**Kick-off: powered shoulder exoskeleton for overhead work**

Fit-out contractors and vehicle plants have crews who drill, grind and bolt above their heads for much of a shift, and tired shoulders cost them people. They want a battery-powered shoulder exoskeleton: a frame worn on the upper body that lifts both upper arms and carries the load to the hips. They will buy the units, share them among workers and repair them in their own workshops with hand tools.

What it has to do:

- Lift up to 10 kg (100 N) at each upper arm, above the elbow, at any arm height. Usual work takes about 6 kg.
- Follow the arm from hanging to 140° up at 300° a second, and from straight ahead to 90° out to the side. Let the trunk bend 20° forward or back and 12° sideways.
- Let the wearer lower the arms when the power is off. One switch must cut both sides.
- Weigh 3.9 kg without its battery.
- Stand about 600 mm tall at its shortest setting, from its lower edge to the shoulders, and adjust by at least 70 mm for taller people.
- Fit upper arms from 270 to 330 mm round.
- Run 4 hours at an average of 30 W from a 36 V battery that is changed without tools.
- Meet IP54, since it works in drilling dust and splashes.

We expect to build 200 a year. This is a premium product. Buyers will pay for low weight and quick repair, so cost comes after those two, but tooling must make sense at this volume.

Processes and suppliers are open. Please come back with a layout, the load cases behind it, and an honest list of what still has to be tested.

The designer's answer:

**1. What a level arm asks for**

I put the cuff 200 mm from the shoulder axis, above the elbow. The worst case is a level arm: 10 kg × 9.81 × 0.20 m = 19.6 N m. The arm's own parts add about 0.4, so the drive needs 20.0 N m. A fully tilted cuff shifts the load 14 mm further out, which asks for 1.4 more. At 220 mm the same sums give 22.0 and 23.4, over the 21.9 N m that the drive can hold without end. Usual work at 6 kg needs about 12 N m. The arm also lies 100 mm inboard of the frame's upright, so 100 N tilts the frame with 10 N m.

**2. Getting the load to the hips**

A strut outside each shoulder stands on a padded hip belt. A rigid bar between the shoulders would keep the struts upright, but it adds weight and ties one arm's swing to the other's. With a ball joint at the hip, the top of the strut needs only 20 N m / 0.5 m = 40 N to stop it falling forward when upright, and 100 N × sin 25° = 42 N more at full forward lean. That is a pull, so 38 mm webbing to the back controller does it. Webbing cannot push: with the strut upright, the side tilt leaves 10 N m / 0.5 m = 20 N for the wearer's arm to take. The webbing also runs inward, 79 mm for every 84 mm back with the arm straight ahead, which adds 40 × 79 / 84 = 38 N, and more as the strut leans out.

The 20 mm aluminium ball also replaces separate hinges for bending and arm swing. Its 10 mm neck clears the socket's mouth to about 30°. The strut already leans out 5.5°, so 20° forward with 12° sideways takes about 26°, which clears; 25° with 15° would take 32°.

**3. Where the motor sits**

- *On the back, with a cable to the shoulder.* 20 N m on a 47 mm radius is a 426 N pull. Half a turn of sheath at a friction of 0.1 raises that by 37%.
- *On the shoulder axis.* The motor and its housing are 27.5 mm deep. Stacked on the gear bridge they would end at 50 mm, where the cover now ends at 32.
- *Below the axis, in line with the strut.* The head stays about 49 mm thick. I choose this.

**4. Gearing that the wearer can push back**

A worm could give the ratio in one step, but a self-locking one would trap the arms when power fails. One spur stage from 13 teeth would need a wheel of about 607 teeth, 486 mm across. So there are two stages:

- 3GT belt, 14 to 72 teeth, 9 mm wide
- spur gears of module 0.8, 13 to 118 teeth

Together they give 46.7 to 1. At an estimated 94% efficiency, the motor's 0.5 N m becomes 21.9 N m, and 0.62 N m becomes 27 N m. At 300° a second the motor makes about 244 rad/s × 0.09 = 22 V. At 7 A its windings add 7 × (0.09/0.16)² = 2 V, and ten nearly empty cells still give about 30 V. There is no holding brake.

The tooth force is 21.9 N m / 47.2 mm = 464 N, so wheel and pinion are case-hardened 16MnCr5. Tooth force and cuff load together put about 0.56 kN on the smaller output bearing, a 6802. I expect a static rating of at least 0.8 kN, to be confirmed for the make we buy. The larger one, a 6806, sits next to the arm.

**5. Holding the shafts parallel**

The bearings sit in a 4 mm plate and a bridge, both milled from 7075-T6. The bridge's four legs are part of it, and a 2 mm wall joins the two on each side. Two leg spigots locate it to 0.03 mm. The other two have play, so they don't fight the first pair.

**6. Standing still under load**

Overhead work holds the motor at stall, so heat matters more than power. I choose a frameless outer-rotor motor, 71 mm across with an 8 mm stack: its large air-gap radius gives torque for little heat. At 0.16 N m per root watt, 0.5 N m costs (0.5/0.16)² = 10 W cold, and about 12 W hot. Two aluminium skirts on the motor housing lead that into the plate.

**7. Fitting different people**

A 24 mm aluminium tube slides in a 30 × 27 mm carbon tube. A friction clamp could creep under the load, so a dog-point screw enters one of nine holes at 10 mm pitch. A blue knob turns it, and four turns free it. At full length the bending at the carbon tube's top is about 13 N m, or 14 MPa on 912 mm³. An aluminium tube of that size would add about 30 g a side.

Each cuff is a nylon cradle with a padded band. Hook-and-loop sets the girth, and a lace dial tightens it.

**8. Power, cables and dust**

Ten 18650 cells in series give 36 V × 3.4 Ah = 122 Wh. The pack hooks in at its top and latches at its foot. Its red button switches off the pack, and so both drives.

One coiled cable runs from the controller to each strut block, below the drive. No cable crosses the arm's axis. An orange lead serves a hand controller on the chest; its plug is a size smaller, so it fits no 36 V socket. A red stop button there opens one core of that lead, and a plain circuit on the main board then cuts the 36 V to both drives. Case seams hold 2 mm closed-cell foam in a 1.3 mm gap.

**How 200 a year gets made**

- *Drive covers:* moulded PA6. One pair of shapes serves both sides, so each mould makes 400 a year. They have 1.5 mm walls and 1° of draft.
- *Controller and battery housings, hip sockets, cradles, strut block guards:* laser-sintered PA12. It needs no tooling and allows undercuts.
- *Frames, hubs, fittings:* milled or turned 7075 and 6061, with the bearing and locating seats of plate and bridge each cut in one set-up.
- *Gears:* hobbed and hardened, then ground in the bore or on the journals.
- *Clamps, stiffeners, foam, cloth:* laser-cut flat.
- *Bought:* motors, bearings, belts, carbon tubes, cells, connectors, buckles and lace dials.

**Putting it together, and taking it apart**

1. Put the countershaft in the plate, loop the belt on the motor, fit both to the plate, and slide the motor in its slots to tension the belt.
2. Press in the output hub with its wheel, grease the teeth, and screw on the bridge.
3. Fit the strut block and its guard, then boards and covers.
4. Bond the strut, then add arm and cuff.
5. Sew belt and harness. Wire the battery in the open on its lid before the case closes.
6. Set each strut on its ball, clamp the straps, and plug in the cable.

For repair, a whole side comes off with six screws and one plug. Twelve screws open a drive. Its bearings need a press.

**Check against the brief**

- *10 kg at each arm:* met for lifting, which needs at most 19.6 + 0.4 + 1.4 = 21.4 N m against the 27 N m peak. Not shown for a continuous level hold, where 21.9 is rated. That leaves 2%, on an estimated efficiency and a calculated motor constant, so a long level hold must be tested. If it runs too hot, the motor needs a longer stack.
- *Arm travel and speed:* met, −15° to 160° and 300° a second. To hang, the arm must turn outward so that the cuff passes beside the chest.
- *Swing and trunk:* the ball allows −10° to 110°, ±25° and ±15°, the last two not both in full. As drawn, the left cuff meets the shoulder strap at −6°, just past straight ahead. Whether straps and belt follow freely is to be tested on people.
- *Power off:* met on paper, and to be tested with the braking. The arms sink, and the wearer can lower them. A load held overhead would drop with them, so without power a relay on each driver board brakes the motor through resistors, at first of three times its windings' resistance. That gives 46.7² × 0.16² / 4 = 14 N m for each radian a second: a level 10 kg sinks at 20 / 14 = 1.4 rad/s, about 80° a second, and about 7 N m pushes an empty arm down at 30° a second. Whether a loaded arm then sinks slowly, and an empty one can still be pushed down with ease, is to be tested. The red button sits on the back, where a colleague reaches it more easily than the wearer, so the hand controller has a wired stop for both drives.
- *3.9 kg without battery:* missed, and to be tested. My estimate lands about 30 g over the limit; the battery adds about 0.6 kg. The guards over hot metal, the stop on the chest and the braking parts weigh about 40 g, and without them it would just be met: would the buyer accept those grams? The anchor's cover, wider gears and a longer back controller will add more, which has to be worked out before we ask.
- *Height:* met, about 610 mm over the orange lead, with 80 mm of adjustment.
- *Arm girth:* 265 to 340 mm by layout, to be tested on people.
- *4 hours:* missed as the cells age, and to be tested. New cells give 122 Wh / 30 W = 4.1 h on paper, which leaves almost nothing for losses, and ageing will take it below 4. 21700 cells of 5 Ah give 36 × 5 / 30 = 6 h, for about 0.25 kg and a pack some 31 mm longer, so the back controller has to be laid out anew round it.
- *Tool-free battery change:* met. The latch slides 5 mm by hand, and the pack tips 6° and draws off its hooks.
- *IP54:* to be tested.
- *Hand-tool repair:* met for whole sides, drive boards, covers and the main board: the back controller's screws lie under a pad, which hook-and-loop holds so that it peels off. Drive bearings, bonded tubes and sewn straps can't be changed singly with common hand tools. So a spares kit is needed, and isn't drawn up yet: the bearings with a hand-turned press, tubes bonded to their fittings, and straps sewn to a whole belt or harness.
- *Cost:* not costed. Whether the two cover moulds pay at 400 parts a year each, against sintered covers, has to be worked out from quotes.

Weak spots:

- The frame's give skews the gears, so the teeth bear on about 6 of their 8 mm. I estimate 1,800 MPa of contact stress at rated torque and 1,350 in usual work. Case-hardened steel endures about 1,500, so long work at rated torque would pit the teeth. They must bear on about 6 × (1,800/1,500)² = 8.6 mm, which takes wider gears, with teeth cut to follow the skew at rated torque: on width alone the skew would leave the added part nearly idle. Gear life then needs an endurance test.
- The webbing's inward pull bears on the wearer's arms. Its comfort has to be tried on people.
- The motor constant is calculated, and the supplier must confirm it.
- I expect the drive plate at 55 to 65 °C in a 25 °C room, also to be measured. Its boss, and the strut block and strap anchor that are screwed to it, could burn skin. So the inner cover closes over the boss, and a nylon guard sits round the strut block. The anchor is still bare: its cover has to leave room for the folded tie strap and let the clamp's screws be reached, which is to be worked out. The plug in the strut block and the strut collar round its spigot are bare metal too, and take heat from the block. They must be measured as well, and covered if they get too hot to hold. Covers hold heat in, so all must be on when it is measured.

**A bare anchor, narrow gears, and cells that age**

The anchor's cover, the wider gears and the room for 21700 cells are not in the model that follows. The cover, and the tests of braking and heat, hold up its release to any wearer; the gears, the cells, the spares kit, and the buyer's word on the grams, hold up its sale.

design.py (build123d, millimetres) builds the pieces and their assembly, and ends with product, the parts list, where each made piece names the folder of its shop programs. Its other words: bodies: what moves as one, the first standing still; joins: how the copies of a body hold; joints: a tree, each at 0 in the pose drawn; stops: copies that meet at the end of a range; couples: gears, screws, belts and cables; springs: their two ends; cables: drawn only; order: each copy with the way it comes from, and how far; show: about six seconds of the product at work; stands: false if it is held, hung or bolted down; slings: cloth or cord fast to two bodies; bends: pressed aside as the other moves; yearly: how many are made in a year; spec: the ratings, loads, sizes and flows of such a product; drives: what moves each axis; tools: tool points with their payload; tolerances: datums, sizes and fits that matter, by piece. Part 1 of 5:

FILE: design.py
"""Z is up from the belt's lower edge, +x the wearer's right, +y forward."""

import math
from collections import namedtuple
from functools import cache

from build123d import *


CUT = Mode.SUBTRACT
LEFT, RIGHT = SIDES = (-1, 1)


def sin(angle):
    return math.sin(math.radians(angle))


def cos(angle):
    return math.cos(math.radians(angle))


def tan(angle):
    return math.tan(math.radians(angle))


def polar(r, angle):
    return r * cos(angle), r * sin(angle)


def ring_of(r, count, first=0):
    return [polar(r, first + k * 360 / count) for k in range(count)]


def pairs(*spots):
    """Each spot, and its mirror image across the middle."""
    return [(side * x, y) for x, y in spots for side in SIDES]


# ---- Skeleton and pose
HIP_X, HIP_Y, BELT_MID = 168, -80, 55  # centre of each hip ball
STRUT_LENGTH, STRUT_TRAVEL = 500, 80  # hip ball to shoulder axis, and its adjustment
STRUT_INSET = 12  # strut axis, inboard of the drive's seam
ARM_LENGTH = 200  # shoulder axis to cuff pivot
LEAN_OUT, LEAN_BACK, SWING = 5.5, {LEFT: 4, RIGHT: -4}, {LEFT: 40, RIGHT: 25}
SWING_RANGE = -10, 110  # outward from straight ahead
TILT_RANGE, LEAN_RANGE = [-25, 25], [-15, 15]  # forward from upright, and sideways
LIFT, LIFT_RANGE = 80, (-15, 160)  # arm elevation from hanging
CUFF_TILT, CUFF_PLAY = 15, 35
BACK_AT, BACK_TILT = (0, -190, 258), 12  # foot of the back controller

# ---- Screws: tap drill, clearance hole and pitch
TAP_DRILL = {2: 1.6, 3: 2.5, 4: 3.3, 5: 4.2, 6: 5, 12: 11}
CLEAR = {2: 2.4, 3: 3.4, 4: 4.5, 5: 5.5}
PITCH = {2: 0.4, 3: 0.5, 4: 0.7, 5: 0.8, 6: 1, 12: 1}
SUNK_HEAD = 2.24  # ISO 10642 head, in diameters
PILOT = {2: 1.6, 2.2: 1.7, 2.9: 2.3, 3: 2.3}  # thread-forming screws in nylon
EDGE = 0.4  # lead-in on seats and shaft ends
GLUE_GAP = 0.2  # on the diameter of bonded tubes
SKIN, WALL, PLAY = 1.5, 2, 0.3  # nylon housings: covers, ledges and clearance
CASE_GAP, CASE_GASKET_T = 1.3, 2  # self-adhesive closed-cell foam in the sintered housings' seams, soft enough for their thin walls to squeeze it between the screws
DRAFT, BOSS_DRAFT = 1, 0.6  # of the moulded covers

# ---- Drive: origin on the shoulder axis in the seam, Y up the strut, Z outward
HEAD_R, TAIL_R, TAIL_Y, NECK_R = 50, 42, -178, 220
HEAD_H, BULGE_H, TAIL_H, COVER_BEVEL = 32, 38, 24, 7.5
BULGE_Y = (-44, -78, -157, -174)  # the face rises over the motor, then steps down to the tail
INNER_H, INNER_BEVEL, SEAM_GAP, SEAM_FOAM_T = 17, 4, 1.3, 2
SEAM_RIB, SEAM_RIB_TOP = (1.4, 4.5), 2.5  # they stand up from the inner cover, and locate the outer one
SEAM_RIBS = [((0, 0), angle, HEAD_R) for angle in (10, 60, 120, 170)] + [((0, y), angle, TAIL_R) for y in (-110, -140) for angle in (0, 180)] + [((0, TAIL_Y), angle, TAIL_R) for angle in (200, 340)]
RIDGE_W, RIDGE_H, RIDGE_Y = 36, 29.5, -58
CAP_D, CAP_T, CAP_DISH, CAP_SEAT, TAIL_SEAT = 66, 2.4, 46, HEAD_H - 2, TAIL_H - 3
CAP_SCREWS = ring_of(27.5, 5, 270)
CAP_GASKET, CAP_GROOVE = (43, 47), (42.6, 49.4)  # inside and outside
CAP_GAP, CAP_GASKET_T = 1.15, 1.5
COVER_SCREWS, COVER_SCREW_SEAT, COVER_INSERT = pairs((35, -88), (35, -160)), -14, (4, 4)
CROWN_SCREW = (0, 41)  # holds the top of the inner cover
HEAD_SCREWS, HEAD_SCREW_SEAT = pairs((16.5, 0)), 25  # under the cap, they draw the head of the outer cover down on the bridge
FOAM_T, TAPE_T, TAPE_GAP, TAPE_Y = 5, 1, 0.65, (-220.5, -214.5)  # closed-cell foam round the output boss and round the strut block
STANDOFF_L, STANDOFF_STUD, STANDOFF_AF = 25, 6, 5.5  # from the outer cover down to the drive plate

# Gearing: 14 to 72 by 3GT belt, then 13 to 118 by spur gears, 46.7 to 1 in all
# The spur teeth are brushed with 1 g of synthetic EP gear grease (PAO, NLGI 2, -40 to 130 C) before the bridge goes on.
MODULE, PINION_TEETH, WHEEL_TEETH, SHIFT = 0.8, 13, 118, 0.4
PINION_BACKLASH, WHEEL_BACKLASH = 0.05, 0.12  # together they take 0.23 of radial error
PINION_Z, WHEEL_Z, WEB_T = (4, 15), (5.5, 13.5), 2.5
WEB_Z = (sum(WHEEL_Z) - WEB_T) / 2, (sum(WHEEL_Z) + WEB_T) / 2  # under the middle of the teeth, so that they bear across their width
WHEEL_SEAT_D, WHEEL_SEAT = 33, WEB_Z[0] - 0.2  # a ground pad, which lies on the hub's collar
COUNTER_Y = -MODULE * (PINION_TEETH + WHEEL_TEETH) / 2
BELT_PITCH, BELT_TEETH, BELT_W, BELT_BACK, BELT_LAND = 3, 89, 9, 0.8, 0.38
SMALL_TEETH, LARGE_TEETH, PULLEY_Z = 14, 72, (-6, 4)
GROOVE_DEPTH, GROOVE_R, GROOVE_FLARE, GROOVE_TIP_R = 1.14, 0.85, 15, 0.25  # the 3GT pulley's groove
SMALL_R, LARGE_R = (teeth * BELT_PITCH / math.tau for teeth in (SMALL_TEETH, LARGE_TEETH))
BELT_SPAN = 60
for _ in range(8):  # the distance at which the belt is taut
    BELT_SLANT = math.asin((LARGE_R - SMALL_R) / BELT_SPAN)
    BELT_SPAN = (BELT_PITCH * BELT_TEETH - math.pi * (LARGE_R + SMALL_R) - 2 * BELT_SLANT * (LARGE_R - SMALL_R)) / (2 * math.cos(BELT_SLANT))
MOTOR_Y = COUNTER_Y - BELT_SPAN

# Bearings: bore, outside, width
MAIN_BEARING, TOP_BEARING, SMALL_BEARING = (30, 42, 7), (15, 24, 5), (8, 16, 5)
MAIN_SEAT, TOP_SEAT, SMALL_SEAT = MAIN_BEARING[1] - 0.02, TOP_BEARING[1] - 0.015, SMALL_BEARING[1] - 0.012  # N7
SEAL, SEAL_Z = (30, 38, 4), -20.5
TIGHT, SLIP, END_PLAY = 0.005, -0.02, 0.15  # each shaft is pressed into its inboard bearing, and slips into the other with room at the shoulder
SMALL_SHOULDER, TOP_SHOULDER = 13.5, 21  # holes that clear the inner rings

# Drive plate, bridge and tail post
PLATE_Z, BOSS_D, BOSS_Z = (-12, -8), 46, -21
COUNTER_BOSS_D, COUNTER_BOSS_Z, COVER_BOSS_Z = 22, -15.2, PLATE_Z[1] + STANDOFF_L
PLATE_HALF = [(3.5, 44.5, 3), (3.5, 26, 4.5), (39.5, 16, 4.5), (39.5, -22, 10), (41, -34, 10), (41, -41, 5), (36, -47, 5), (36, -72, 5), (39.5, -79, 4), (39.5, -92, 4), (33, -99, 6), (33, -149, 6),
              (39.5, -155, 4), (39.5, -164, 4), (14, -171, 6), (14, -193, 4.5), (24, -196, 3), (24, -204, 3), (12, -208, 3)]
# two ribs on the inboard side carry the cuff's tilting moment from the bridge's legs down to the strut block, and rise where the cover's ridge has room
RIB_OUTSIDE, LOW_RIB, HIGH_RIB = 15.5, (5, -25, -72, COUNTER_BOSS_Z), (2.5, -69, -168, BOSS_Z)  # width, from, to, level
PLATE_WINDOWS = [[(RIB_OUTSIDE, -22, 2), (24, -16, 2), (35, -17, 2), (35, -28, 2), (30, -32, 2), (RIB_OUTSIDE, -32, 2)], [(RIB_OUTSIDE, -42, 2), (28, -42, 2), (32, -46, 2), (32, -69, 2), (27, -73, 2), (RIB_OUTSIDE, -73, 2)],
                 [(RIB_OUTSIDE, -100, 2), (28.5, -100, 2), (28.5, -130, 2), (RIB_OUTSIDE, -130, 2)]]
MIDDLE_WINDOWS = [(21, -26, -40), (26, -75, -152)]  # width, from, to
# the bridge's legs are one piece with it, and a wall joins the two on each side, so that the teeth's force doesn't skew the shafts
BRIDGE_Z, BRIDGE_BAR, BRIDGE_BOSS_D, BRIDGE_CORNER = (16, 22.5), 4, 33, 4.2
BRIDGE_WALL_T, BRIDGE_WALL_Z = 2, 6.5
HEAD_LEGS, MOTOR_LEGS = pairs((36.7, -37.2)), pairs((33, -78))
BRIDGE_LEGS, SPIGOT_POSITION, SPIGOT_PLAY = HEAD_LEGS + MOTOR_LEGS, 0.03, 0.2  # the spigots beside the motor locate the bridge, and those beside the wheel have play
TAIL_POST = (0, TAIL_Y)
POST_D, POST_SPIGOT, POST_SEAT, POST_THREAD, POST_EDGE = 7.5, 5, 2, 7, 0.15  # each shoulder bears on 14 mm2
POST_STEPS = [(POST_SPIGOT - 0.03, PLATE_Z[1] - 1.6, PLATE_Z[1]), (POST_D, PLATE_Z[1], BRIDGE_Z[0]), (POST_SPIGOT - 0.03, BRIDGE_Z[0], BRIDGE_Z[0] + 1.6)]

# Hard stops, 5 degrees outside the controller's range
STOP_PIN, STOP_PIN_HOLE, STOP_PIN_R, STOP_PIN_Z = (6, 24), 6.03, 8.5, -3.5
STOP_POST_D, STOP_PAD, STOP_R = 6, (10, 7), 27
STOP_PIN_ANGLE = 108  # from the arm: one hole for a left drive and one for a right
STOP_ANGLE = (LIFT_RANGE[1] - LIFT_RANGE[0]) / 2 + 5 + math.degrees(math.asin((STOP_PIN[0] + STOP_PAD[0]) / 2 / STOP_R))
STOP_POSTS = pairs(polar(STOP_R, 90 - STOP_ANGLE))

# Output hub and wheel
HUB_END, HUB_TOP, HUB_PILOT = -33, 20.5, 17
HUB_STEPS = [(MAIN_BEARING[0] + TIGHT, HUB_END, PLATE_Z[1]), (WHEEL_SEAT_D, PLATE_Z[1], WHEEL_SEAT), (HUB_PILOT - 0.03, WHEEL_SEAT, BRIDGE_Z[0] - END_PLAY),
             (TOP_BEARING[0] + SLIP, BRIDGE_Z[0] - END_PLAY, HUB_TOP)]
HUB_BORES = [(15, HUB_END, PLATE_Z[1]), (12, PLATE_Z[1], 14)]  # open to the air, so no other hole breaks into them
HUB_RECESS = (24, -20, PLATE_Z[1])
FLANGE_SCREWS, FLANGE_DOWEL, FLANGE_THREAD, FLANGE_SEAT = ring_of(11, 6), polar(11, 90), 9, -37.5
WHEEL_SCREWS, WHEEL_DOWEL, WHEEL_THREAD = ring_of(13, 5), polar(13, 180), 9
DOWEL, DOWEL_DEPTH = (3, 8), 7
Spokes = namedtuple("Spokes", "count width inside outside corner")  # inside and outside: the diameters between which they stand
RIM_D, RIM_FILLET, WHEEL_SPOKES = 87, 0.8, Spokes(8, 3.5, 35, 85, 3.2)
MAGNET = (6, 2.5)  # two poles across its diameter, which the encoder chip reads on the axis

# Countershaft and large pulley
COUNTER_D, COUNTER_SHOULDER, KEY = 9, 10.4, (3, 8)  # the pulley's seat lies under the pinion's root, so that the hob runs out over it
KEY_SUNK, KEYWAY_TO, COUNTER_BORE = 1.8, 5.9, 4
COUNTER_STEPS = [(SMALL_BEARING[0] + TIGHT, PLATE_Z[1] - SMALL_BEARING[2], PLATE_Z[1]), (COUNTER_D - 0.02, PLATE_Z[1], PINION_Z[0]), (MODULE * (PINION_TEETH + 2 + 2 * SHIFT), *PINION_Z),
                 (COUNTER_SHOULDER, PINION_Z[1], BRIDGE_Z[0] - END_PLAY), (SMALL_BEARING[0] + SLIP, BRIDGE_Z[0] - END_PLAY, BRIDGE_Z[0] + SMALL_BEARING[2])]
PULLEY_HUB_D, PULLEY_RIM_D, PULLEY_WEB, PULLEY_WINDOW_D, PULLEY_WINDOWS = 16, 62.5, 2, 18, ring_of(20.3, 6)

# Motor: frameless, in its own housing
# Overhead work holds it at stall, so its magnets run outside the stator, where the air gap's large radius gives the torque for little heat:
# 0.5 N m costs 10 W cold and 12 W hot. That goes through hub, floor and skirts into the plate, which settles at 55 to 65 C in a room of 25 C.
STATOR_D, STATOR_BORE, STATOR_Z, STATOR_SLOTS = 64, 42, (11.5, 19.5), 36
COIL_RING, COIL_W, WINDING_H = (46, 61.5), 3.8, 3  # the coils' inner and outer diameter, and their end turns
ROTOR_D, YOKE_BORE, ROTOR_Z = 71, 68.4, (11, 25)
ROTOR_BORE, POLE_L, ROTOR_POLES = 64.8, 9, 42
MOTOR_W, MOTOR_Z, MOTOR_FLOOR, MOTOR_BOSS_D = 63, (5.5, 29.5), 2, 20
STATOR_SHOULDER, STATOR_HUB_D, STATOR_HUB_BORE = 44.5, STATOR_BORE - 0.05, 39
EARS, EAR_THREAD, TENSION = pairs((26.5, 22), (26.5, -22)), 8, 2
SKIRT_QUARTER = [(MOTOR_W / 2, 25.5, 3.5), (23, 25.5, 3.4), (23, 18.5, 3.2), (MOTOR_W / 2 - 2, 18.5, 3.2)]
FLOOR_QUARTER = [(20.2, 23.5, 5.2), (20.2, 35.8, 3.7), (27.8, 35.8, 3.7), (MOTOR_W / 2, 26, 10)]  # the stator's leads pass its lower edge
PILLARS, PILLAR_D, PILLAR_BORE, PILLAR_FOOT = pairs(polar(40, 53), polar(40, -53)), 7, 74, 10  # they carry the lid round the rotor, and centre it
FLOOR_WINDOW_D, FLOOR_WINDOWS = 8, ring_of(14.7, 8)
LID_TOP, LID_PILOT, LID_ARM, LID_EYE_D = 33, 0.8, 5, 7.6
ROTOR_BEARINGS_Z = (6.5, 26.5)
SPINDLE_D, SPINDLE_FLAT, PULLEY_FLANGE, ROTOR_TOP = 6, 2.5, 0.8, 31
BELL_Z, BELL_SPOKES = (23.3, 25.6), Spokes(6, 3.5, 16, 64, 3.2)
ROTOR_STEPS = [(SPINDLE_D - 0.02, PULLEY_Z[0] - PULLEY_FLANGE, PULLEY_Z[1] + PULLEY_FLANGE), (SMALL_BEARING[0] + TIGHT, PULLEY_Z[1] + PULLEY_FLANGE, ROTOR_BEARINGS_Z[0] + SMALL_BEARING[2]),
               (10.4, ROTOR_BEARINGS_Z[0] + SMALL_BEARING[2], BELL_Z[0]), (YOKE_BORE - 0.04, BELL_Z[0], ROTOR_Z[1]), (ROTOR_D, ROTOR_Z[1], BELL_Z[1]),
               (10.4, BELL_Z[1], ROTOR_BEARINGS_Z[1] - END_PLAY), (SMALL_BEARING[0] + SLIP, ROTOR_BEARINGS_Z[1] - END_PLAY, ROTOR_TOP)]

# Boards of the drive
BOARD_T, ENCODER_T = 1.6, 0.8
ENCODER_SIZE, ENCODER_SCREWS = (16, 37), [(0, -15.5), (0, 15.5)]
DRIVER_HALF = [(31, 27, 2), (31, -16, 4), (22, -28, 3)]  # about the tail post
DRIVER_SCREWS, DRIVER_Z, DRIVER_HOLE_D = pairs((26.5, 22.5), (20, -22)), -5, 9.5
HEAT_PAD, HEAT_PAD_Y = (42, 12), 16

# Strut block, with the socket for the coiled cable
BLOCK_W, BLOCK_R, BLOCK_Y, BLOCK_BORE, BLOCK_FLOOR, SPIGOT_L = 30, 2.5, (-243, -212), 24, 2, 27
INNER_NOTCH, OUTER_NOTCH = (side * (BLOCK_W / 2 + TAPE_GAP) - STRUT_INSET for side in SIDES)  # how far it cuts into each cover
TANG_W, TANG_T, TANG_Y = 25, 6, -155
TANG_SCREWS, TANG_DOWELS = pairs((8.5, -160), (8.5, -200)), [(-8.5, -170), (8.5, -190)]
WIRE_WAY_D, WIRE_WAY_Z, SOCKET_Y = 9, -5, -232
BLOCK_PANEL, BLOCK_PANEL_DEPTH = (25, 20.5), 0.6  # sunk into the outer and the inner face
# Push-pull sockets are threaded from end to end: each is turned until its key points the right way, and locked there by a ring at the front.
Push = namedtuple("Push", "thread pitch length ring nose insert")  # ring and insert: outside and length; the inserts carry the sockets in nylon
SIZE_1B, SIZE_0B = Push(12, 1, 9, (15.5, 2), 8.6, (14, 6)), Push(9, 0.6, 8, (12, 2), 6.3, (11, 5))  # 36 V for the drives; 5 V for the hand controller, so neither plug fits the other
PLUG_D, PLUG_L, PLUG_TAIL = 11.5, 22, 30

# Strap anchor
ANCHOR_X, ANCHOR_W, ANCHOR_T, ANCHOR_SLOT = (29, 76), 38, 4, (62, 6, 26)
ANCHOR_SCREWS, ANCHOR_ROW_X, CLAMP_T = [(35, -12), (35, 12)], 70, 2.5
ANCHOR_CLAMP_SCREWS = [(ANCHOR_ROW_X, y) for y in (-14, 0, 14)]
# Both tie straps are cut alike, with rows of holes that set the shoulders' width. The spare end folds back under the clamp, three rows on
TIE_ROWS, TIE_END, TIE_FOLD = range(128, 273, 18), 8, (24.1, 8.5)  # from the bracket's screw; beyond the last row; reach and top of the fold
TIE_SETTING = {LEFT: TIE_ROWS[1], RIGHT: TIE_ROWS[4]}

# ---- Arm: origin on the shoulder axis, X along the arm, Z as in the drive
ARM_W, ARM_T, ARM_WALL, ARM_Z = 30, 15, 1.5, -46
LEVER_D, LEVER_NECK, TONGUE_L, FITTING_NECK, FITTING_TONGUE = 38, 40, 32, 12, 24
FITTING_POCKETS = [[(1.6, 0), (9, -8.5), (9, 8.5)], *[[(-7.5, s * 1.2), (-0.5, s * 1.2), (5.5, s * 8.5), (-7.5, s * 9.5)] for s in SIDES]]  # they leave a Y-shaped rib
ARM_SCREWS = [(-19, -5), (-19, 5)]  # from the cuff pivot
FITTING_POCKET_DEPTH, LEVER_RECESS_D = 6, 30

# Cuff pivot: a spigot on the end fitting runs in a bush, and the cradle's web between two thrust washers, under a disc
PIVOT_D, PIVOT_THREAD, PIVOT_DISC_T, PIVOT_BUSH_D = 10, 11, 2.5, 12
THRUST_BORE, THRUST_D, THRUST_T, PIVOT_WEB_T, PIVOT_PLAY = 20, 28, 1, 4, 0.2
PIVOT_WEB = -THRUST_T - PIVOT_WEB_T, -THRUST_T
PIVOT_END = PIVOT_WEB[0] - THRUST_T - PIVOT_PLAY
LUG_W, LUG_R, LUG_SPAN, LUG_H = 3, 8.2, 12, 2  # two curved lugs in two arcs limit the tilt
WAVE_D, WAVE_BORE, WAVE_T, WAVE_GAP = 16, 10.2, 0.2, PIVOT_WEB[0] - PIVOT_END  # the spring that keeps the cuff's tilt

# ---- Cuff: origin at its pivot, Y up, Z outward
CUFF_CENTRE, CUFF_R, CUFF_W = (0, 24, -66), 58, 88
CRADLE_W, CRADLE_T, CRADLE_TOP, CRADLE_END = 70, 2.4, 12, -130
CRADLE_RIBS_W, CRADLE_RIBS = 52, [(-12, 2), (-34, 8), (-62, 12.5), (-94, 8), (CRADLE_END + 4, 2)]  # angle and depth: two ribs run down from the boss, deepest where the arm's weight bends it most
# The band's loop comes out of the cradle under the boss, lies between the ribs, and is sewn to the band again beyond the cradle's tip.
LOOP_SLOT_ANGLE, LOOP_SLOT, LOOP_ANGLES = -63, (40, 10), (-162, -36)
DIAL_ANGLE, HOOK_ANGLE, HOOK_SWING = 52, 9, 25  # the hook hangs on the cradle's top bar, and comes off when the lace is slack and its tail is lifted
CLAW_W, CLAW_TIP, HOOK_LACE = 22, (-2.1, 1.1), (11.5, 1.8)  # the claw reaches into a rebate under the bar
# The band's inner end laps over a tongue. The flap sticks anywhere on that end by hook-and-loop, which sets the girth from 265 to 340, and the dial draws in 14 more.
CUFF_LAP, TONGUE_ANGLE, FLAP_ANGLES, FLAP_TAPE_L, FLAP_W = (95, 135), 62, (38, 137), 40, 46

# ---- Strut: origin at the hip ball, Z up the strut, X outward
TUBE_D, TUBE_BORE, TUBE_FOOT = 30, 27, 60
TUBE_TOP = STRUT_LENGTH + BLOCK_Y[0]
COLLAR_D, COLLAR_H, COLLAR_RIB_W = 34, 27, 8
COLLAR_SLOT, COLLAR_SLOTS = (12, 4.4), [(5, COLLAR_H / 2 + z) for z in (-5, 5)]
COLLAR_SCREWS, COLLAR_SCREW_L = [(0, COLLAR_H / 2 + z) for z in (-8, 8)], 5  # set screws in the rib hold it while its glue cures
LUG_X, LUG_T, LUG_SCREWS, LUG_TURN = 35, 5, [(30, 7.5), (30, 19.5)], 28
LUG = Rot(0, 0, -90 - LUG_TURN)
SLEEVE_Z, RIB_W, RIB_X, SLEEVE_SCREWS_Z = (38, 87), 11, 20.5, (68, 80)
SLEEVE_WINDOWS = [(x, z, 9, h) for x in (-7, 7) for z, h in ((49, 16), (74, 18))]
INNER_D, INNER_BORE, INNER_Z = 24, 21, (26, 180)
LOCK_Z, LOCK_PITCH, LOCK_HOLE_D, LOCK_SCREW, LOCK_DOG = 49, 10, 4.2, (6, 20), (4, 3.2)  # ISO 4028 M6 x 20
LOCK_TIP, KNOB_X = INNER_D / 2 - LOCK_DOG[1], RIB_X + 1  # the dog enters a hole, and its shoulder clamps the tube
LOCK_HOLES_Z, LOCK_SINK = range(LOCK_Z, LOCK_Z + STRUT_TRAVEL + 1, LOCK_PITCH), 4.8
KNOB_D, KNOB_HUB_D, KNOB_HUB_H, KNOB_H, KNOB_THREAD = 31, 12, 8, 16, 9
PLUG_STEPS = [(INNER_BORE - 0.1, INNER_Z[1] - 12, INNER_Z[1]), (TUBE_BORE - 0.2, INNER_Z[1], INNER_Z[1] + 12)]
PLUG_BORES = [(18, PLUG_STEPS[0][1], INNER_Z[1] + 2), (23, INNER_Z[1] + 2, PLUG_STEPS[1][2])]
PLUG_PIN, PLUG_PIN_Z = (3, INNER_D), INNER_Z[1] - 6
FOOT_D, FOOT_Z, STUD_SCREW_Z, FOOT_PIN, FOOT_PIN_Z = 28, (15, 35.5), 21, (3, 28), 31
FOOT_TURN, FOOT_RECESS, FOOT_RECESS_X = -90, (14, 4.6), 12.7  # screw and pin stand at the side, and a recess beside each faces outward
OVERTRAVEL = 1  # past the first hole and the last, until the liner meets the foot collar, or the guide pin the end of its slot
GUIDE_SLOT_W, GUIDE_SLOT_Z = 3.2, (LOCK_Z - 4, LOCK_Z + STRUT_TRAVEL + OVERTRAVEL + DOWEL[0] / 2)  # a pin in the sleeve runs in it, and keeps the holes under the lock screw
LINER_Z = FOOT_Z[1] + OVERTRAVEL, PLUG_PIN_Z - STRUT_TRAVEL - 5  # it ends short of the plug's pin at full length
BALL_D, NECK_D, STUD_D, STUD_TOP = 20, 10, 8, 25.5

# ---- Hip belt
WEB, COVER_T, HOOK_T, PAD_T, BELT_PAD_T, STIFFENER_T = 1.5, 1, 1, 5, 8, 2  # webbing, cloth, hook tape, foams and stiffener
WIDE, NARROW, THIN = 38, 25, 20  # webbing widths
BELT_H, BELT_BACK_Y, BELT_FRONT_Y, BELT_END_Y = 2 * BELT_MID, -116, 118, 8
HIP_FACING, HIP_STANDOFF, HIP_FLAT = 55, 34, 45  # the socket's seat on the belt
REAR_CORNER, SIDE_CORNER, FRONT_CORNER = 65, 35, 50
# The belt's two halves slide inside the lumbar panel, until the rear webbing that is sewn to both is taut. Each cord is fast to the panel
# and draws its half in from there; it passes through a webbing loop on 24 cm2 of hook tape, which holds 170 N on the half's loop cloth.
PANEL_H, PANEL_WRAP, HALF_START, LUMBAR_PAD_W = 120, 25, 40, 50  # the halves begin 15 short of the panel's pad
CORNER_START = HIP_FLAT - SIDE_CORNER * tan((90 - HIP_FACING) / 2)  # forward of the socket's middle
TAB_ANGLE, TAB_EYE, TAB_LEG = 20, 14.5, 19  # the loop's place round the side corner, its eye and its sewn legs
PATCH_START, TAB_PATCH = 28.5, (38, 64)
SOCKET_W, SOCKET_CAP_T, SOCKET_MOUTH = 34, 5, 17.6
SOCKET_SCREWS, SOCKET_CAP_SCREWS = pairs((13.5, 15), (13.5, -15)), pairs((9, 18), (9.3, -9.3))  # above and below the ball, and all round it
SOCKET_POCKET, SOCKET_POCKET_DEPTH = [(5, -3, 1.5), (23, -3, 1.5), (23, -21, 1.5)], 1.2  # in each flank
SOCKET_RIB = (7, 24, 9)
STIFFENER_SIZE, STIFFENER_SINK = (62, 96), 6.1  # inside the belt, whose cloth the socket's screws clamp against it; their heads lie flush in it, under the closed pad
CORD_D, CORD_Y, CORD_Z = 4.2, 44, 4
GUIDE_L, FRAME_H, FRAME_BAR, FRAME_X, INNER_FRAME_X = 56, 8, 2, (28, 76), (1, 24)
STITCH_D, STITCHES = 2, range(-16, 17, 4)  # the frames are sewn to the panel through these holes, under the rear webbing

# ---- Back controller: origin at its foot, Y up the back, Z rearward from the deck
# rows: height, half width, depth of the shoulder, half width of the deck, top, bottom
SHELL_ROWS = [(0, 43, 4, 33, 0, -20), (34, 46, 4, 36, 0, -24), (42, 47, 4, 37, 0, -26), (54, 53, 6, 42, 0, -39), (88, 69, 9, 47, 0, -39), (100, 75, 11, 49, 0, -52),
              (139, 93, 16, 55, 0, -52), (165, 101, 20, 55, 0, -52), (188, 101, 20, 55, 0, -52), (200, 93, 16, 55, 0, -52), (220, 78, 16, 50, 0, -52),
              (256, 76, 17, 48, -3, -52), (274, 75, 19, 47, -6, -52), (292, 64, 25, 44, -23, -52)]
SHELL_SEAM, SHELL_BEVEL, SHELL_WALL, LEG_GAP = -30, 6, SKIN, (40, 33)
BACK_FLOOR, BACK_TOP = SHELL_ROWS[-1][5], SHELL_ROWS[-1][0]
WING_SLOPE = math.degrees(math.atan(0.5))
BASE_SCREWS = pairs((34, 59), (60, 112), (76, 196), (57, 268))
MAIN_SIZE, MAIN_T, MAIN_Y, MAIN_Z = (100, 85), 1.2, 162, -44.5
MAIN_SCREWS = pairs((45, 37.5), (45, -37.5))
PANEL_SCREWS, PANEL_WASHER, PANEL_HOLE_D = pairs((64, 142), (40, 235)), (12, 0.5), 6.6  # hold the controller on the harness, their heads flush in dimpled washers under the closed pad
BATTERY_ROWS, BATTERY_EAVE = [(79, 36, 11), (101, 29, 18.5), (250, 29, 27), (271, 34, 17)], 9  # height, half width and level of the face
BATTERY_W, BATTERY_Y, BATTERY_FLOOR = 79, (BATTERY_ROWS[0][0], BATTERY_ROWS[-1][0]), -14
BROW_SLOT, FINGER_NOTCH = [(22, -4), (22, 4)], (22, 3, 7)  # width, depth and level, above the latch
LID_RECESS = (62, 132, 153)  # width, length and middle; the vent breathes into it
CELL, CELL_SHOULDER, CELL_PITCH, CELL_COUNT, CELL_Z = (18.6, 65), 63.8, 18.8, 10, -2.5  # 18650, at the largest diameter that IEC allows
CELLS_Y = [sum(BATTERY_Y) / 2 + (k - (CELL_COUNT - 1) / 2) * CELL_PITCH for k in range(CELL_COUNT)]
LINK_T, PAPER_T, SLEEVE_L, END_SHEET = 0.2, 0.2, 60, (186, 17, 0.3)  # fish paper: a ring on each positive end, a sleeve on every other cell, a sheet over each row of links
LID_SCREWS, LID_FOOT_D, LID_BOSS_D = pairs((36.6, 102), (36.6, 176), (36.6, 250)), 3.6, 5.2
RAIL_X, RAILS_Y = (33.3, 34.3), [(108, 170), (182, 226)]  # they centre the cells between the bosses
VENT_D, VENT_PATCH, VENT_Y = 3, (8, 0.2), (CELLS_Y[1] + CELLS_Y[2]) / 2
GUARD_SIZE, GUARD_Y, GUARD_Z, GUARD_SCREWS = (54, 76), CELLS_Y[4], 9.6, pairs((22, 27.9), (22, -27.9))  # the screws stand over valleys between the cells
CONTACT_SIZE, CONTACT_Y = (30, 7), (CELLS_Y[7] + CELLS_Y[8]) / 2
TONGUE_X, TONGUE_T, TONGUE_REACH, BATTERY_SWING = (14, 30), 2.5, 4, 6  # the hooks at the battery's top end
LIP_W, LIP_Z, LIP_REACH = 24, (-8, -3), 4  # under the latch
RAMP, LIP_RAMP, LATCH_RAMP = 30, 4.2, 3.2  # degrees from the push, and the height of each ramp
RED_BUTTON_Y, RED_BUTTON_D, TOP_BUTTON_Y, TOP_BUTTON_D, TOP_SOCKET = 228, 16, 284, 12, (11, -41)
RED_NUT, TOP_NUT, TOP_NUT_SEAT = (19, 2.5), (14, 2), -2.5  # across flats and thickness
SIDE_SOCKET, SIDE_SOCKET_TURN, SIDE_BOSS_D, SIDE_BOSS_L = (94, 138, -20), -24, SIZE_1B.insert[0] + 4, 24
LATCH_W, LATCH_Y, LATCH_Z, LATCH_TRAVEL = 50, (50, BATTERY_Y[0] - 0.5), (-2.8, 1.2), 5
LATCH_POST, LATCH_FLOOR, LATCH_SPRING, LATCH_SCREWS = (6, 60, 72), -10, (5, 0.5, 14, 21), [(0, 63), (0, 69)]  # spring: outside, wire, fitted, free
KEEPER_SIZE, KEEPER_Y, WELL_Z, PATCH_T = (16, 23), 62, -14.5, 1  # the keeper slides in a well, which a patch shuts off from the boards
BRACKET_AT, BRACKET_TILT, BRACKET_T = (50, 255, -3.5), -17, 7
BRACKET_SCREWS = [(0, -27), (29, 0), (0, 27)]
BRACKET_LIMB, BRACKET_SLOT, BRACKET_BAR_T = 14, (27, 3.5), 3.8  # each slot's outer bar stands clear of the tie strap, so that a loop passes under it
BATTERY_GUIDE_X, BATTERY_GUIDE_H, GUIDE_THREAD = -4.5, 17, 8
SENSOR_PORT, SENSOR_PORTS = (8, 38), pairs((48, 172))
WING_LAMP, WING_LAMP_AT, FOOT_LAMPS = (4, 17), (38, 175), pairs((4.5, 39.5))
WING_PANEL, WING_MARK = [(2, 188), (8, 194), (43, 188), (43, 166), (12, 151), (2, 156), (2, 188)], [(2, 179), (14, 178), (14, 168), (2, 165)]
WING_EDGE = [(30, 190), (34, 186), (34, 166), (31, 160.5)]  # between the panel and its lamp
DECK_LINE, DECK_MARK = [(42, 144), (50, 138), (44, 84), (36, 62), (37, 57), (26, 39), (10, 39)], [(42, 196), (48, 202), (46, 214)]
LAMP_RECESS, BROW_EAR = (22, 7), [([(17, -9), (38, -9), (38, 10), (20, 10)], -0.3), ([(25, -3), (36, -3), (36, 8.5), (27, 8.5)], 3)]  # a faceted ear stands on each side of the top button
GASKET_FOOT = [(43.4, 46.8), (51.2, 50.5)]  # where the seam runs out through the sloping underside
SEAM_LAND = [(60, 40), (60, 66), (56, 66), (49, 53.4), (42.5, 50.3)]  # there shell and base each have a flat land, 3.5 wide, for the gasket
CLIP_Z, CLIP_SCREWS, CROSS_STRAP_Y = (-26, -23), pairs((31, 17)), -3
CLIP_STITCHES = pairs(*[(x, CROSS_STRAP_Y + y) for x in (29, 33, 37) for y in (1.5, 6.5)])  # above each hook's lip, where the needle reaches

# ---- Harness
YOKE_HALF = [(72, 95, 15), (84, 150, 80), (112, 190, 80), (134, 250, 60), (132, 298, 20), (60, 300, 20), (30, 284, 30)]
PAD_TOP, NECK_END = 277, (62, 303)  # where the back pad meets the shoulder pads, and its piping theirs
SHOULDER_TOP, CHEST_FACE, CHEST_Z, SHOULDER_W = 600, 49, 322, 58
# Ladder locks set the belt's girth, and let side straps and lumbar straps out by the struts' travel.
FOLD_R, FOLD_H, LAP = 1.5 * WEB, 4 * WEB, WEB + 0.05  # where webbing turns round a bar, and lies on itself
LOCK_SPAN, LOCK_BAR, LOCK_BEND, LOOP_LEGS = 14.25, 3.75, 3, (46, 14)  # from bar to bar; the sewn loop's long and short leg
BELT_LOCK_Y, LIFTER_LOCK, SIDE_LOCK, SIDE_SLANT, LUMBAR_LOCK = 48, (106, -115), (109, 300), 23, (58, 58)
BELT_TAIL, LIFTER_TAIL, SIDE_TAIL, LUMBAR_TAIL, CHEST_TAIL = 110, 40, 260, 105, 60
MESH_TOP, LUMBAR_LAP, SIDE_STRAP_END = -10, 40, 80
HAND_AT, HAND_Z, HAND_HALF = (92, 442), (0, 9, 22), [(17, 52, 3), (31, 38, 3), (31, -44, 3), (23, -52, 3)]
HAND_SCREWS, HAND_KEYS, HAND_KEY = pairs((23, 32), (23, -40)), [(-12, -12), (0, -12), (12, -12)], (7, 19)
HAND_LAMPS = [(x, y) for x, _ in HAND_KEYS for y in (-27, -33, -39)]
HAND_BOARD_SCREWS, HAND_BOARD_Y, HAND_BOARD_Z = pairs((22, 19), (22, -29)), (-44, 24), 11.6
CABLE_TIE_W, CABLE_TIE_T, CABLE_TIE_HEAD = 2.5, 1, (5, 4.7, 3.6)  # behind the grommet, where it takes the pull on the lead
KEY_PLAY, MEMBRANE_T, MEMBRANE_SIZE = 0.3, 0.5, (39, 25.5)  # a membrane seals the keys off from their switches
HAND_BUTTON_Y, HAND_LEAD, LEAD_D, KEY_SWITCH, KEY_TRAVEL, KEY_PROUD = 31, (8, 6), 3.8, (6, 3.5, 4.3), 0.25, 0.6
HAND_STOP, HAND_STOP_DEPTH, HAND_RECESS = (0, 31.5), 8, 0.6  # the wired stop for both drives, in a recess above the keys


# ---- Features that many pieces share; each works on the part that is being built
def rod(d, z0, z1, at=((0, 0),), on=Plane.XY, mode=Mode.ADD):
    with Locations(*[on.location * Pos(x, y, (z0 + z1) / 2) for x, y in at]):
        Cylinder(d / 2, abs(z1 - z0), mode=mode)


def bore(d, z0, z1, at=((0, 0),), on=Plane.XY):
    rod(d, z0, z1, at, on, CUT)


def drafted(d, tip, root, at=((0, 0),), mode=Mode.ADD):
    """A moulded boss or the hole that a pin leaves, d across at its tip."""
    height = abs(root - tip)
    with Locations(*[Pos(x, y, tip) * Rot(180 * (root < tip), 0, 0) for x, y in at]):
        Cone(d / 2, d / 2 + height * tan(BOSS_DRAFT), height, align=(Align.CENTER, Align.CENTER, Align.MIN), mode=mode)


def block(xs, ys, zs, on=Plane.XY, mode=Mode.ADD):
    with Locations(on.location * Pos(sum(xs) / 2, sum(ys) / 2, sum(zs) / 2)):
        Box(*(abs(b - a) for a, b in (xs, ys, zs)), mode=mode)


def about(width):
    return -width / 2, width / 2


def sink(d, z, way, at=((0, 0),), on=Plane.XY):
    """A 90 degree countersink, d across in the face at z; way is the side of the air."""
    with Locations(*[on.location * Pos(x, y, z) * Rot(90 + 90 * way, 0, 0) for x, y in at]):
        Cone(d / 2, 0, d / 2, align=(Align.CENTER, Align.CENTER, Align.MIN), mode=CUT)


def seat(d, z, depth, way, at=((0, 0),), on=Plane.XY):
    """A bore with a lead-in."""
    bore(d, z, z - way * depth, at, on)
    with Locations(*[on.location * Pos(x, y, z) * Rot(90 + 90 * way, 0, 0) for x, y in at]):
        Cone(d / 2 + EDGE, d / 2, EDGE, align=(Align.CENTER, Align.CENTER, Align.MIN), mode=CUT)


def drilled_depth(size, depth):
    return depth + 3 * PITCH[size]


def tapped(size, z, depth, way, at=((0, 0),), on=Plane.XY):
    """A blind thread, drilled three pitches deeper."""
    bore(size, z, z - way * depth, at, on)
    bore(TAP_DRILL[size], z, z - way * drilled_depth(size, depth), at, on)


def raise_(sketch, z0, z1, on=Plane.XY, mode=Mode.ADD):
    extrude(sketch.moved(on.offset(z0).location), amount=z1 - z0, dir=on.z_dir, mode=mode)


def raise_drafted(sketch, z0, z1, angle=DRAFT):
    """A prism that narrows from z0 toward z1."""
    with BuildPart() as prism:
        raise_(sketch, z0, z1)
        draft(prism.faces().sort_by(Axis.Z)[1:-1], Plane((0, 0, z0), z_dir=(0, 0, z1 - z0)), angle)
    add(prism.part)


def mirrored(half):
    return half + [(-p[0], *p[1:]) for p in reversed(half) if p[0]]


def outline(corners):
    """A sketch through corners (x, y) or (x, y, radius)."""
    with BuildSketch() as sketch:
        Polygon(*[corner[:2] for corner in corners], align=None)
        for x, y, *radius in corners:
            if radius and radius[0]:
                fillet(sketch.vertices().sort_by_distance((x, y, 0))[0], radius[0])
    return sketch.sketch


def oblong(width, height, radius, at=((0, 0),)):
    with BuildSketch() as sketch:
        with Locations(*at):
            if 2 * radius < min(width, height):
                RectangleRounded(width, height, radius)
            else:
                SlotOverall(max(width, height), min(width, height), rotation=90 * (height > width))
    return sketch.sketch


def bar(a, b, width):
    """A round-ended bar from a to b, in the sketch that is being built."""
    SlotCenterPoint(((a[0] + b[0]) / 2, (a[1] + b[1]) / 2), b, width)


def sharp_corners(sketch):
    def way(edge, vertex):
        return edge.tangent_at(0 if (edge @ 0 - vertex.center()).length < 1e-4 else 1)

    meeting = [(v, [e for e in sketch.edges() if any(v.distance_to(w) < 1e-4 for w in e.vertices())]) for v in sketch.vertices()]
    return [v for v, edges in meeting if len(edges) == 2 and way(edges[0], v).cross(way(edges[1], v)).length > 0.02]


def rim_of(faces):
    """The edges round a patch of faces."""
    edges = [edge for face in faces for edge in face.edges()]
    return [edge for edge in edges if sum(edge.is_same(other) for other in edges) == 1]


def stepped(steps, edge=EDGE, inside=False):
    """(radius, z) along steps (diameter, from, to), with a chamfer on each corner that stands out."""
    way, points = -1 if inside else 1, []
    for k, (d, z0, z1) in enumerate(steps):
        for z, along, other in ((z0, 1, k - 1), (z1, -1, k + 1)):
            rise = way * (d - steps[other][0]) / 2 if 0 <= other < len(steps) else 9
            cut = min(edge, rise / 2, (z1 - z0) / 2) if rise > 0.2 else 0
            points += [(d / 2 - way * cut, z), (d / 2, z + along * cut)][::along] if cut else [(d / 2, z)]
    return points


def turned(steps, bores=(), edge=EDGE):
    """Revolves a stepped shaft or bush about Z."""
    inner = stepped(bores, edge, True) if bores else [(0, steps[0][1]), (0, steps[-1][2])]
    revolve(outline(stepped(steps, edge) + inner[::-1]).moved(Plane.XZ.location), axis=Axis.Z)


def spoke_windows(spokes):
    with BuildSketch() as windows:
        Circle(spokes.outside / 2)
        Circle(spokes.inside / 2, mode=CUT)
        with PolarLocations(0, spokes.count):
            Rectangle(spokes.outside, spokes.width, align=(Align.MIN, Align.CENTER), mode=CUT)
        fillet(sharp_corners(windows.sketch_local), spokes.corner)
    return windows.sketch


def gear_outline(teeth, shift, backlash):
    """Involute teeth of 20 degrees, the first on +X."""
    pitch_r = MODULE * teeth / 2
    base_r, tip_r, root_r = pitch_r * cos(20), pitch_r + MODULE * (1 + shift), pitch_r + MODULE * (shift - 1.25)

    def involute(r):
        angle = math.acos(min(base_r / r, 1))
        return math.tan(angle) - angle

    half = (MODULE * (math.pi / 2 + 2 * shift * tan(20)) - backlash) / (2 * pitch_r) + involute(pitch_r)
    flank = [(r, math.degrees(half - involute(r))) for r in (root_r + (tip_r - root_r) * k / 5 for k in range(6))]
    up, down = [polar(r, -angle) for r, angle in flank], [polar(r, angle) for r, angle in reversed(flank)]
    with BuildLine() as tooth:
        Spline(*up)
        ThreePointArc(up[-1], (tip_r, 0), down[0])
        Spline(*down)
        Line(down[-1], polar(root_r, 360 / teeth - flank[0][1]))
    return Face(Wire([edge.rotate(Axis.Z, k * 360 / teeth) for k in range(teeth) for edge in tooth.edges()]))


ALONG_X, ALONG_Y = Plane.YZ, Plane.XZ  # for features across a piece: the normal of ALONG_Y is -Y


def radial(angle):
    """For features that point out from the Z axis; y is the height."""
    return Plane((0, 0, 0), x_dir=(*polar(1, angle + 90), 0), z_dir=(*polar(1, angle), 0))


# ---- Where the links stand
def strut_place(side):
    return Pos(side * HIP_X, HIP_Y, BELT_MID) * Rot(LEAN_BACK[side], side * LEAN_OUT, 0) * Rot(0, 0, 90 - side * (90 + SWING[side]))


def at(place, x=0, y=0, z=0):
    return (place * Pos(x, y, z)).position


def way(place, x=0, y=0, z=0):
    return at(place, x, y, z) - place.position


STRUT = {s: strut_place(s) for s in SIDES}
DRIVE = {s: STRUT[s] * Pos(STRUT_INSET, 0, STRUT_LENGTH) * Plane.YZ.location for s in SIDES}
ARM_ANGLE = {s: s * LIFT - 90 for s in SIDES}
ARM = {s: DRIVE[s] * Rot(0, 0, ARM_ANGLE[s]) for s in SIDES}
PIVOT = {s: ARM[s] * Pos(ARM_LENGTH, 0, ARM_Z) for s in SIDES}
CUFF = {s: PIVOT[s] * Rot(0, 0, 90 - s * (90 - CUFF_TILT)) for s in SIDES}
MOTOR = {s: DRIVE[s] * Pos(0, MOTOR_Y) for s in SIDES}
COUNTER = {s: DRIVE[s] * Pos(0, COUNTER_Y) for s in SIDES}
PINION_ANGLE = {s: 90 + 180 / PINION_TEETH - (ARM_ANGLE[s] + 90) * WHEEL_TEETH / PINION_TEETH for s in SIDES}  # in mesh
PINION = {s: COUNTER[s] * Rot(0, 0, PINION_ANGLE[s]) for s in SIDES}
DRIVER = {s: DRIVE[s] * Pos(*TAIL_POST) for s in SIDES}
ANCHOR = {s: DRIVE[s] * Rot(0, 0, 90 + 90 * s) for s in SIDES}
COLLAR = {s: STRUT[s] * Pos(0, 0, TUBE_TOP - COLLAR_H) * Rot(0, 0, -s * (90 + LUG_TURN)) for s in SIDES}  # X along the lug
BACK = Pos(*BACK_AT) * Rot(90 + BACK_TILT, 0, 0)
REAR = Pos(0, BELT_BACK_Y - COVER_T, BELT_MID) * Rot(90, 0, 0)  # the middle of the lumbar panel's outer face
SEAT = {s: Pos(s * HIP_X, HIP_Y, BELT_MID) * Rot(0, 0, s * HIP_FACING) * Rot(90, 0, 0) * Pos(0, 0, -HIP_STANDOFF) for s in SIDES}  # Y up, Z outward from the belt's cloth
HIP = {s: Pos(s * HIP_X, HIP_Y, BELT_MID) * Rot(0, 0, s * HIP_FACING) for s in SIDES}  # +Y toward the belt


# ======== Shoulder drive: covers
def drive_outline(inset):
    """The teardrop: round head, hollow neck, straight flanks, round tail."""
    neck_y = math.sqrt((HEAD_R + NECK_R) ** 2 - (TAIL_R + NECK_R) ** 2)
    x, y = polar(HEAD_R - inset, -math.degrees(math.atan2(neck_y, TAIL_R + NECK_R)))
    flank = TAIL_R - inset
    with BuildSketch() as sketch:
        with BuildLine():
            ThreePointArc((-x, y), (0, HEAD_R - inset), (x, y))
            RadiusArc((x, y), (flank, -neck_y), -NECK_R - inset)
            Line((flank, -neck_y), (flank, TAIL_Y))
            ThreePointArc((flank, TAIL_Y), (0, TAIL_Y - flank), (-flank, TAIL_Y))
            Line((-flank, TAIL_Y), (-flank, -neck_y))
            RadiusArc((-flank, -neck_y), (-x, y), -NECK_R - inset)
        make_face()
    return sketch.sketch


@cache
def drive_skin(inset):
    rise, crest, brow, foot = BULGE_Y
    top, end = HEAD_R + 10, TAIL_Y - TAIL_R - 10
    side = [(top, 0), (top, HEAD_H - inset), (rise, HEAD_H - inset, 120 + inset), (crest, BULGE_H - inset, 120 - inset),
            (brow + 0.4 * inset, BULGE_H - inset, 24 - inset), (foot + 0.4 * inset, TAIL_H - inset, 18 + inset), (end, TAIL_H - inset), (end, 0)]
    with BuildPart() as skin:
        raise_drafted(drive_outline(inset), 0, BULGE_H + 5)
        raise_(outline(side), -top, top, ALONG_X, Mode.INTERSECT)
        chamfer(rim_of([f for f in skin.faces() if f.normal_at().Z > 0.3]), COVER_BEVEL - 0.6 * inset)
        bevel = [f for f in skin.faces() if 0.25 < f.normal_at().Z and (abs(f.center().X) > 30 or f.normal_at().Z < 0.9 and not TAIL_Y - 20 < f.center().Y < 30)]
        fillet(rim_of(bevel), 6 - inset)
    return skin.part


def block_notch(seam, floor, mode=CUT):
    """The way out for the strut block."""
    half = BLOCK_W / 2 + TAPE_GAP
    raise_(outline(mirrored([(half + abs(floor - seam) * tan(BOSS_DRAFT), seam), (half, floor, BLOCK_R + TAPE_GAP)])), -BLOCK_Y[0], -BLOCK_Y[1] - 6, ALONG_Y, mode)


def outer_face():
    """The outer cover as its mould's cavity forms it."""
    with BuildPart() as face:
        add(drive_skin(0))
        bore(CAP_D + 2 * PLAY, CAP_SEAT, BULGE_H)
        bore(PILOT[2.2], CAP_SEAT - 5.9, CAP_SEAT, CAP_SCREWS)
        drafted(6.3, HEAD_SCREW_SEAT, BULGE_H, HEAD_SCREWS, CUT)
        drafted(8, TAIL_SEAT, BULGE_H, [TAIL_POST], CUT)
    return face.part


def make_outer_cover():
    with BuildPart() as inside:
        rod(CAP_D + 3.6, CAP_SEAT - SKIN, HEAD_H)
        drafted(4.8, CAP_SEAT - 7, CAP_SEAT, CAP_SCREWS)
        drafted(9.2, BRIDGE_Z[1], CAP_SEAT, HEAD_SCREWS)
        drafted(10.6, TAIL_SEAT - SKIN, TAIL_H, [TAIL_POST])
        drafted(8.6, BRIDGE_Z[0], TAIL_SEAT, [TAIL_POST])
        # bosses for the standoffs, cored down to the wall
        drafted(6.8, COVER_BOSS_Z, BULGE_H, COVER_SCREWS)
        drafted(3.4, BULGE_H, COVER_BOSS_Z, COVER_SCREWS, CUT)
        bore(COVER_INSERT[0], COVER_BOSS_Z, COVER_BOSS_Z + COVER_INSERT[1], COVER_SCREWS)
    with BuildPart() as room:
        add(drive_skin(SKIN))
        add(inside.part, mode=CUT)
    with BuildPart() as cover:
        add(outer_face())
        add(room.part, mode=CUT)
        block_notch(0, OUTER_NOTCH)
        bore(CLEAR[3], BRIDGE_Z[0], TAIL_SEAT, [TAIL_POST])
        bore(CLEAR[3], BRIDGE_Z[1], HEAD_SCREW_SEAT, HEAD_SCREWS)
        seat(POST_SPIGOT + 0.4, BRIDGE_Z[0], POST_SEAT, -1, [TAIL_POST])
    return cover.part

@cache
def inner_skin(inset):
    """The tray, with the ridge that carries the strut's line up its back."""
    depth = RIDGE_H - inset
    with BuildSketch() as footprint:
        add(drive_outline(inset))
        Rectangle(RIDGE_W - 2 * inset, 600, mode=Mode.INTERSECT)
    with BuildPart() as ridge:
        raise_drafted(footprint.sketch, -SEAM_GAP, -RIDGE_H - 1)
        side = [(RIDGE_Y - inset, -10), (RIDGE_Y - inset, 1 - INNER_H + inset), (RIDGE_Y - 16 - inset, -depth, 8 - inset), (BLOCK_Y[0], -depth), (BLOCK_Y[0], -10)]
        raise_(outline(side), *about(2 * RIDGE_W), ALONG_X, Mode.INTERSECT)
        fillet([e for e in ridge.edges() if abs(e.center().X) > 14 and e.center().Z < -INNER_H - 3 and e.bounding_box().size.Y > 1], 3 - inset)
    with BuildPart() as skin:
        raise_drafted(drive_outline(inset), -SEAM_GAP, inset - INNER_H)
        chamfer(skin.faces().sort_by(Axis.Z)[0].edges(), INNER_BEVEL - 0.6 * inset)
        add(ridge.part)
    return skin.part


def inner_face():
    """The inner cover as its mould's cavity forms it."""
    with BuildPart() as face:
        add(inner_skin(0))
        drafted(6.2, COVER_SCREW_SEAT, -INNER_H, COVER_SCREWS + [CROWN_SCREW], CUT)
    return face.part


def make_inner_cover():
    anchor_screws, screws, (thickness, depth) = pairs(*ANCHOR_SCREWS), COVER_SCREWS + [CROWN_SCREW], SEAM_RIB
    with BuildPart() as ribs:
        for centre, angle, radius in SEAM_RIBS:
            raise_drafted(oblong(depth, thickness, 0.3).moved(Pos(centre) * Rot(0, 0, angle) * Pos(radius - 0.5 - depth / 2, 0)), -INNER_H, SEAM_RIB_TOP, BOSS_DRAFT)
    with BuildPart() as tips:
        raise_drafted(drive_outline(SKIN + 0.15), -SEAM_GAP, SEAM_RIB_TOP + 1, 4)
        add(ribs.part, mode=Mode.INTERSECT)
    with BuildPart() as room:
        add(inner_skin(SKIN))
        add(ribs.part, mode=CUT)
        drafted(8.8, PLATE_Z[0], -INNER_H, screws, CUT)
        drafted(7.6, PLATE_Z[0], -INNER_H, anchor_screws, CUT)
    with BuildPart() as cover:
        add(inner_face())
        add(room.part, mode=CUT)
        add(tips.part)
        block_notch(0, INNER_NOTCH)
        drafted(BOSS_D + 2 * PLAY + 2 * SKIN, BOSS_Z - PLAY - SKIN, SKIN / 2 - INNER_H)  # closes over the plate's boss, which is too hot to touch
        bore(BOSS_D + 2 * PLAY, BOSS_Z - PLAY, PLATE_Z[0])
        bore(MAIN_BEARING[0] + 2, BOSS_Z - PLAY - SKIN, PLATE_Z[0])
        bore(CLEAR[3], -INNER_H, PLATE_Z[0], screws)
        drafted(CLEAR[4], -INNER_H, PLATE_Z[0], anchor_screws, CUT)
    return cover.part


def make_cover_gasket():
    with BuildPart() as gasket:  # self-adhesive closed-cell foam, on the inner cover's rim
        raise_(drive_outline(0), 0, SEAM_FOAM_T)
        raise_(drive_outline(SKIN + 0.1), 0, SEAM_FOAM_T, mode=CUT)
        block_notch(-SEAM_GAP, 20)
    return gasket.part


def make_boss_gasket():
    return make_bush(BOSS_D, BOSS_D + 6, 0, FOAM_T)


def make_cap_gasket():
    return make_bush(*CAP_GASKET, 0, CAP_GASKET_T)


def make_round_cap():
    with BuildPart() as cap:
        rod(CAP_D, 0, CAP_T)
        chamfer(cap.faces().sort_by(Axis.Z)[-1].edges(), 0.5)
        add(make_bush(*CAP_GROOVE, 0, CAP_GAP), mode=CUT)
        bore(CAP_DISH, CAP_T - 0.4, CAP_T)
        bore(4.6, CAP_T / 2, CAP_T, CAP_SCREWS)
        bore(CLEAR[2], 0, CAP_T, CAP_SCREWS)
    return cap.part


# ======== Shoulder drive: frame
def shifted(spots, dy):
    return [(x, y + dy) for x, y in spots]


def plate_rib(width, start, end):
    return oblong(width, start - end, 1, pairs((RIB_OUTSIDE - width / 2, (start + end) / 2)))


def make_drive_plate():
    low, top = PLATE_Z
    counter, posts = [(0, COUNTER_Y)], BRIDGE_LEGS + [TAIL_POST]
    with BuildSketch() as spine:
        add(plate_rib(*LOW_RIB[:3]))
        add(plate_rib(*HIGH_RIB[:3]))
        with Locations(*counter):
            Circle(COUNTER_BOSS_D / 2)
        offset(amount=1.7)  # out and in again, which rounds the inside corners
        offset(amount=-1.7)
    with BuildPart() as plate:
        raise_(outline(mirrored(PLATE_HALF)), low, top)
        rod(BOSS_D, BOSS_Z, low)
        raise_(spine.sketch, COUNTER_BOSS_Z, low)
        raise_(plate_rib(*HIGH_RIB[:3]), HIGH_RIB[3], low)
        rod(STOP_POST_D, top, top + STOP_PAD[1], STOP_POSTS)
        # windows
        for window in PLATE_WINDOWS:
            for side in SIDES:
                raise_(outline([(side * x, y, r) for x, y, r in window]), low, top, mode=CUT)
        for width, start, end in MIDDLE_WINDOWS:
            raise_(oblong(width, start - end, 4.5, [(0, (start + end) / 2)]), low, top, mode=CUT)
        # bearing and seal seats
        seat(MAIN_SEAT, top, MAIN_BEARING[2], 1)
        seat(SEAL[1], BOSS_Z, top - BOSS_Z, -1)
        seat(SMALL_SEAT, top, SMALL_BEARING[2], 1, counter)
        bore(SMALL_SHOULDER, COUNTER_BOSS_Z, top, counter)
        # bridge, tail post, covers, anchor, motor, strut block and driver board
        seat(POST_SPIGOT, top, POST_SEAT, 1, posts)
        bore(CLEAR[3], low, top, posts + COVER_SCREWS)
        bore(4, low, top, pairs(*ANCHOR_SCREWS))
        raise_(oblong(CLEAR[3], CLEAR[3] + TENSION, CLEAR[3] / 2, shifted(EARS, MOTOR_Y)), low, top, mode=CUT)  # the motor slides to tension the belt
        bore(CLEAR[4], low, top, TANG_SCREWS)
        sink(4 * SUNK_HEAD, top, 1, TANG_SCREWS)
        bore(DOWEL[0], low, top, TANG_DOWELS)
        bore(3, low, top, shifted(DRIVER_SCREWS, TAIL_Y) + [CROWN_SCREW])
    return plate.part


def make_bridge():
    low, top = BRIDGE_Z
    counter, (spigot, foot, shoulder) = (0, COUNTER_Y), POST_STEPS[0]
    with BuildSketch() as walls:
        with Locations(*BRIDGE_LEGS):
            Circle(POST_D / 2)
        for ends in zip(HEAD_LEGS, MOTOR_LEGS):
            bar(*ends, BRIDGE_WALL_T)
        offset(amount=BRIDGE_CORNER)  # out and in again, which rounds the inside corners
        offset(amount=-BRIDGE_CORNER)
    with BuildPart() as bridge:
        with BuildSketch(Plane.XY.offset(low)):
            Circle(BRIDGE_BOSS_D / 2)
            with Locations(counter):
                Circle(COUNTER_BOSS_D / 2)
            add(walls.sketch)
            bar(ENCODER_SCREWS[1], counter, BRIDGE_BAR + 1)
            bar(*HEAD_SCREWS, 7)
            for leg in BRIDGE_LEGS:
                bar(counter, leg, BRIDGE_BAR)
            for leg in HEAD_LEGS:
                bar((0, 0), leg, BRIDGE_BAR)
            offset(amount=BRIDGE_CORNER)
            offset(amount=-BRIDGE_CORNER)
        extrude(amount=top - low)
        raise_(walls.sketch, BRIDGE_WALL_Z, low)
        rod(POST_D, shoulder, BRIDGE_WALL_Z, BRIDGE_LEGS)
        rod(spigot, foot, shoulder, MOTOR_LEGS)
        rod(POST_SPIGOT - SPIGOT_PLAY, foot, shoulder, HEAD_LEGS)
        tapped(3, foot, POST_THREAD, -1, BRIDGE_LEGS)
        seat(TOP_SEAT, low, TOP_BEARING[2], -1)
        bore(TOP_SHOULDER, low, top)
        seat(SMALL_SEAT, low, SMALL_BEARING[2], -1, [counter])
        bore(SMALL_SHOULDER, low, top, [counter])
        bore(2, low, top, ENCODER_SCREWS)
        bore(3, low, top, HEAD_SCREWS)
    return bridge.part


def make_post():
    with BuildPart() as post:
        turned(POST_STEPS, edge=POST_EDGE)
        tapped(3, POST_STEPS[0][1], POST_THREAD, -1)
        tapped(3, POST_STEPS[-1][2], POST_THREAD, 1)
    return post.part
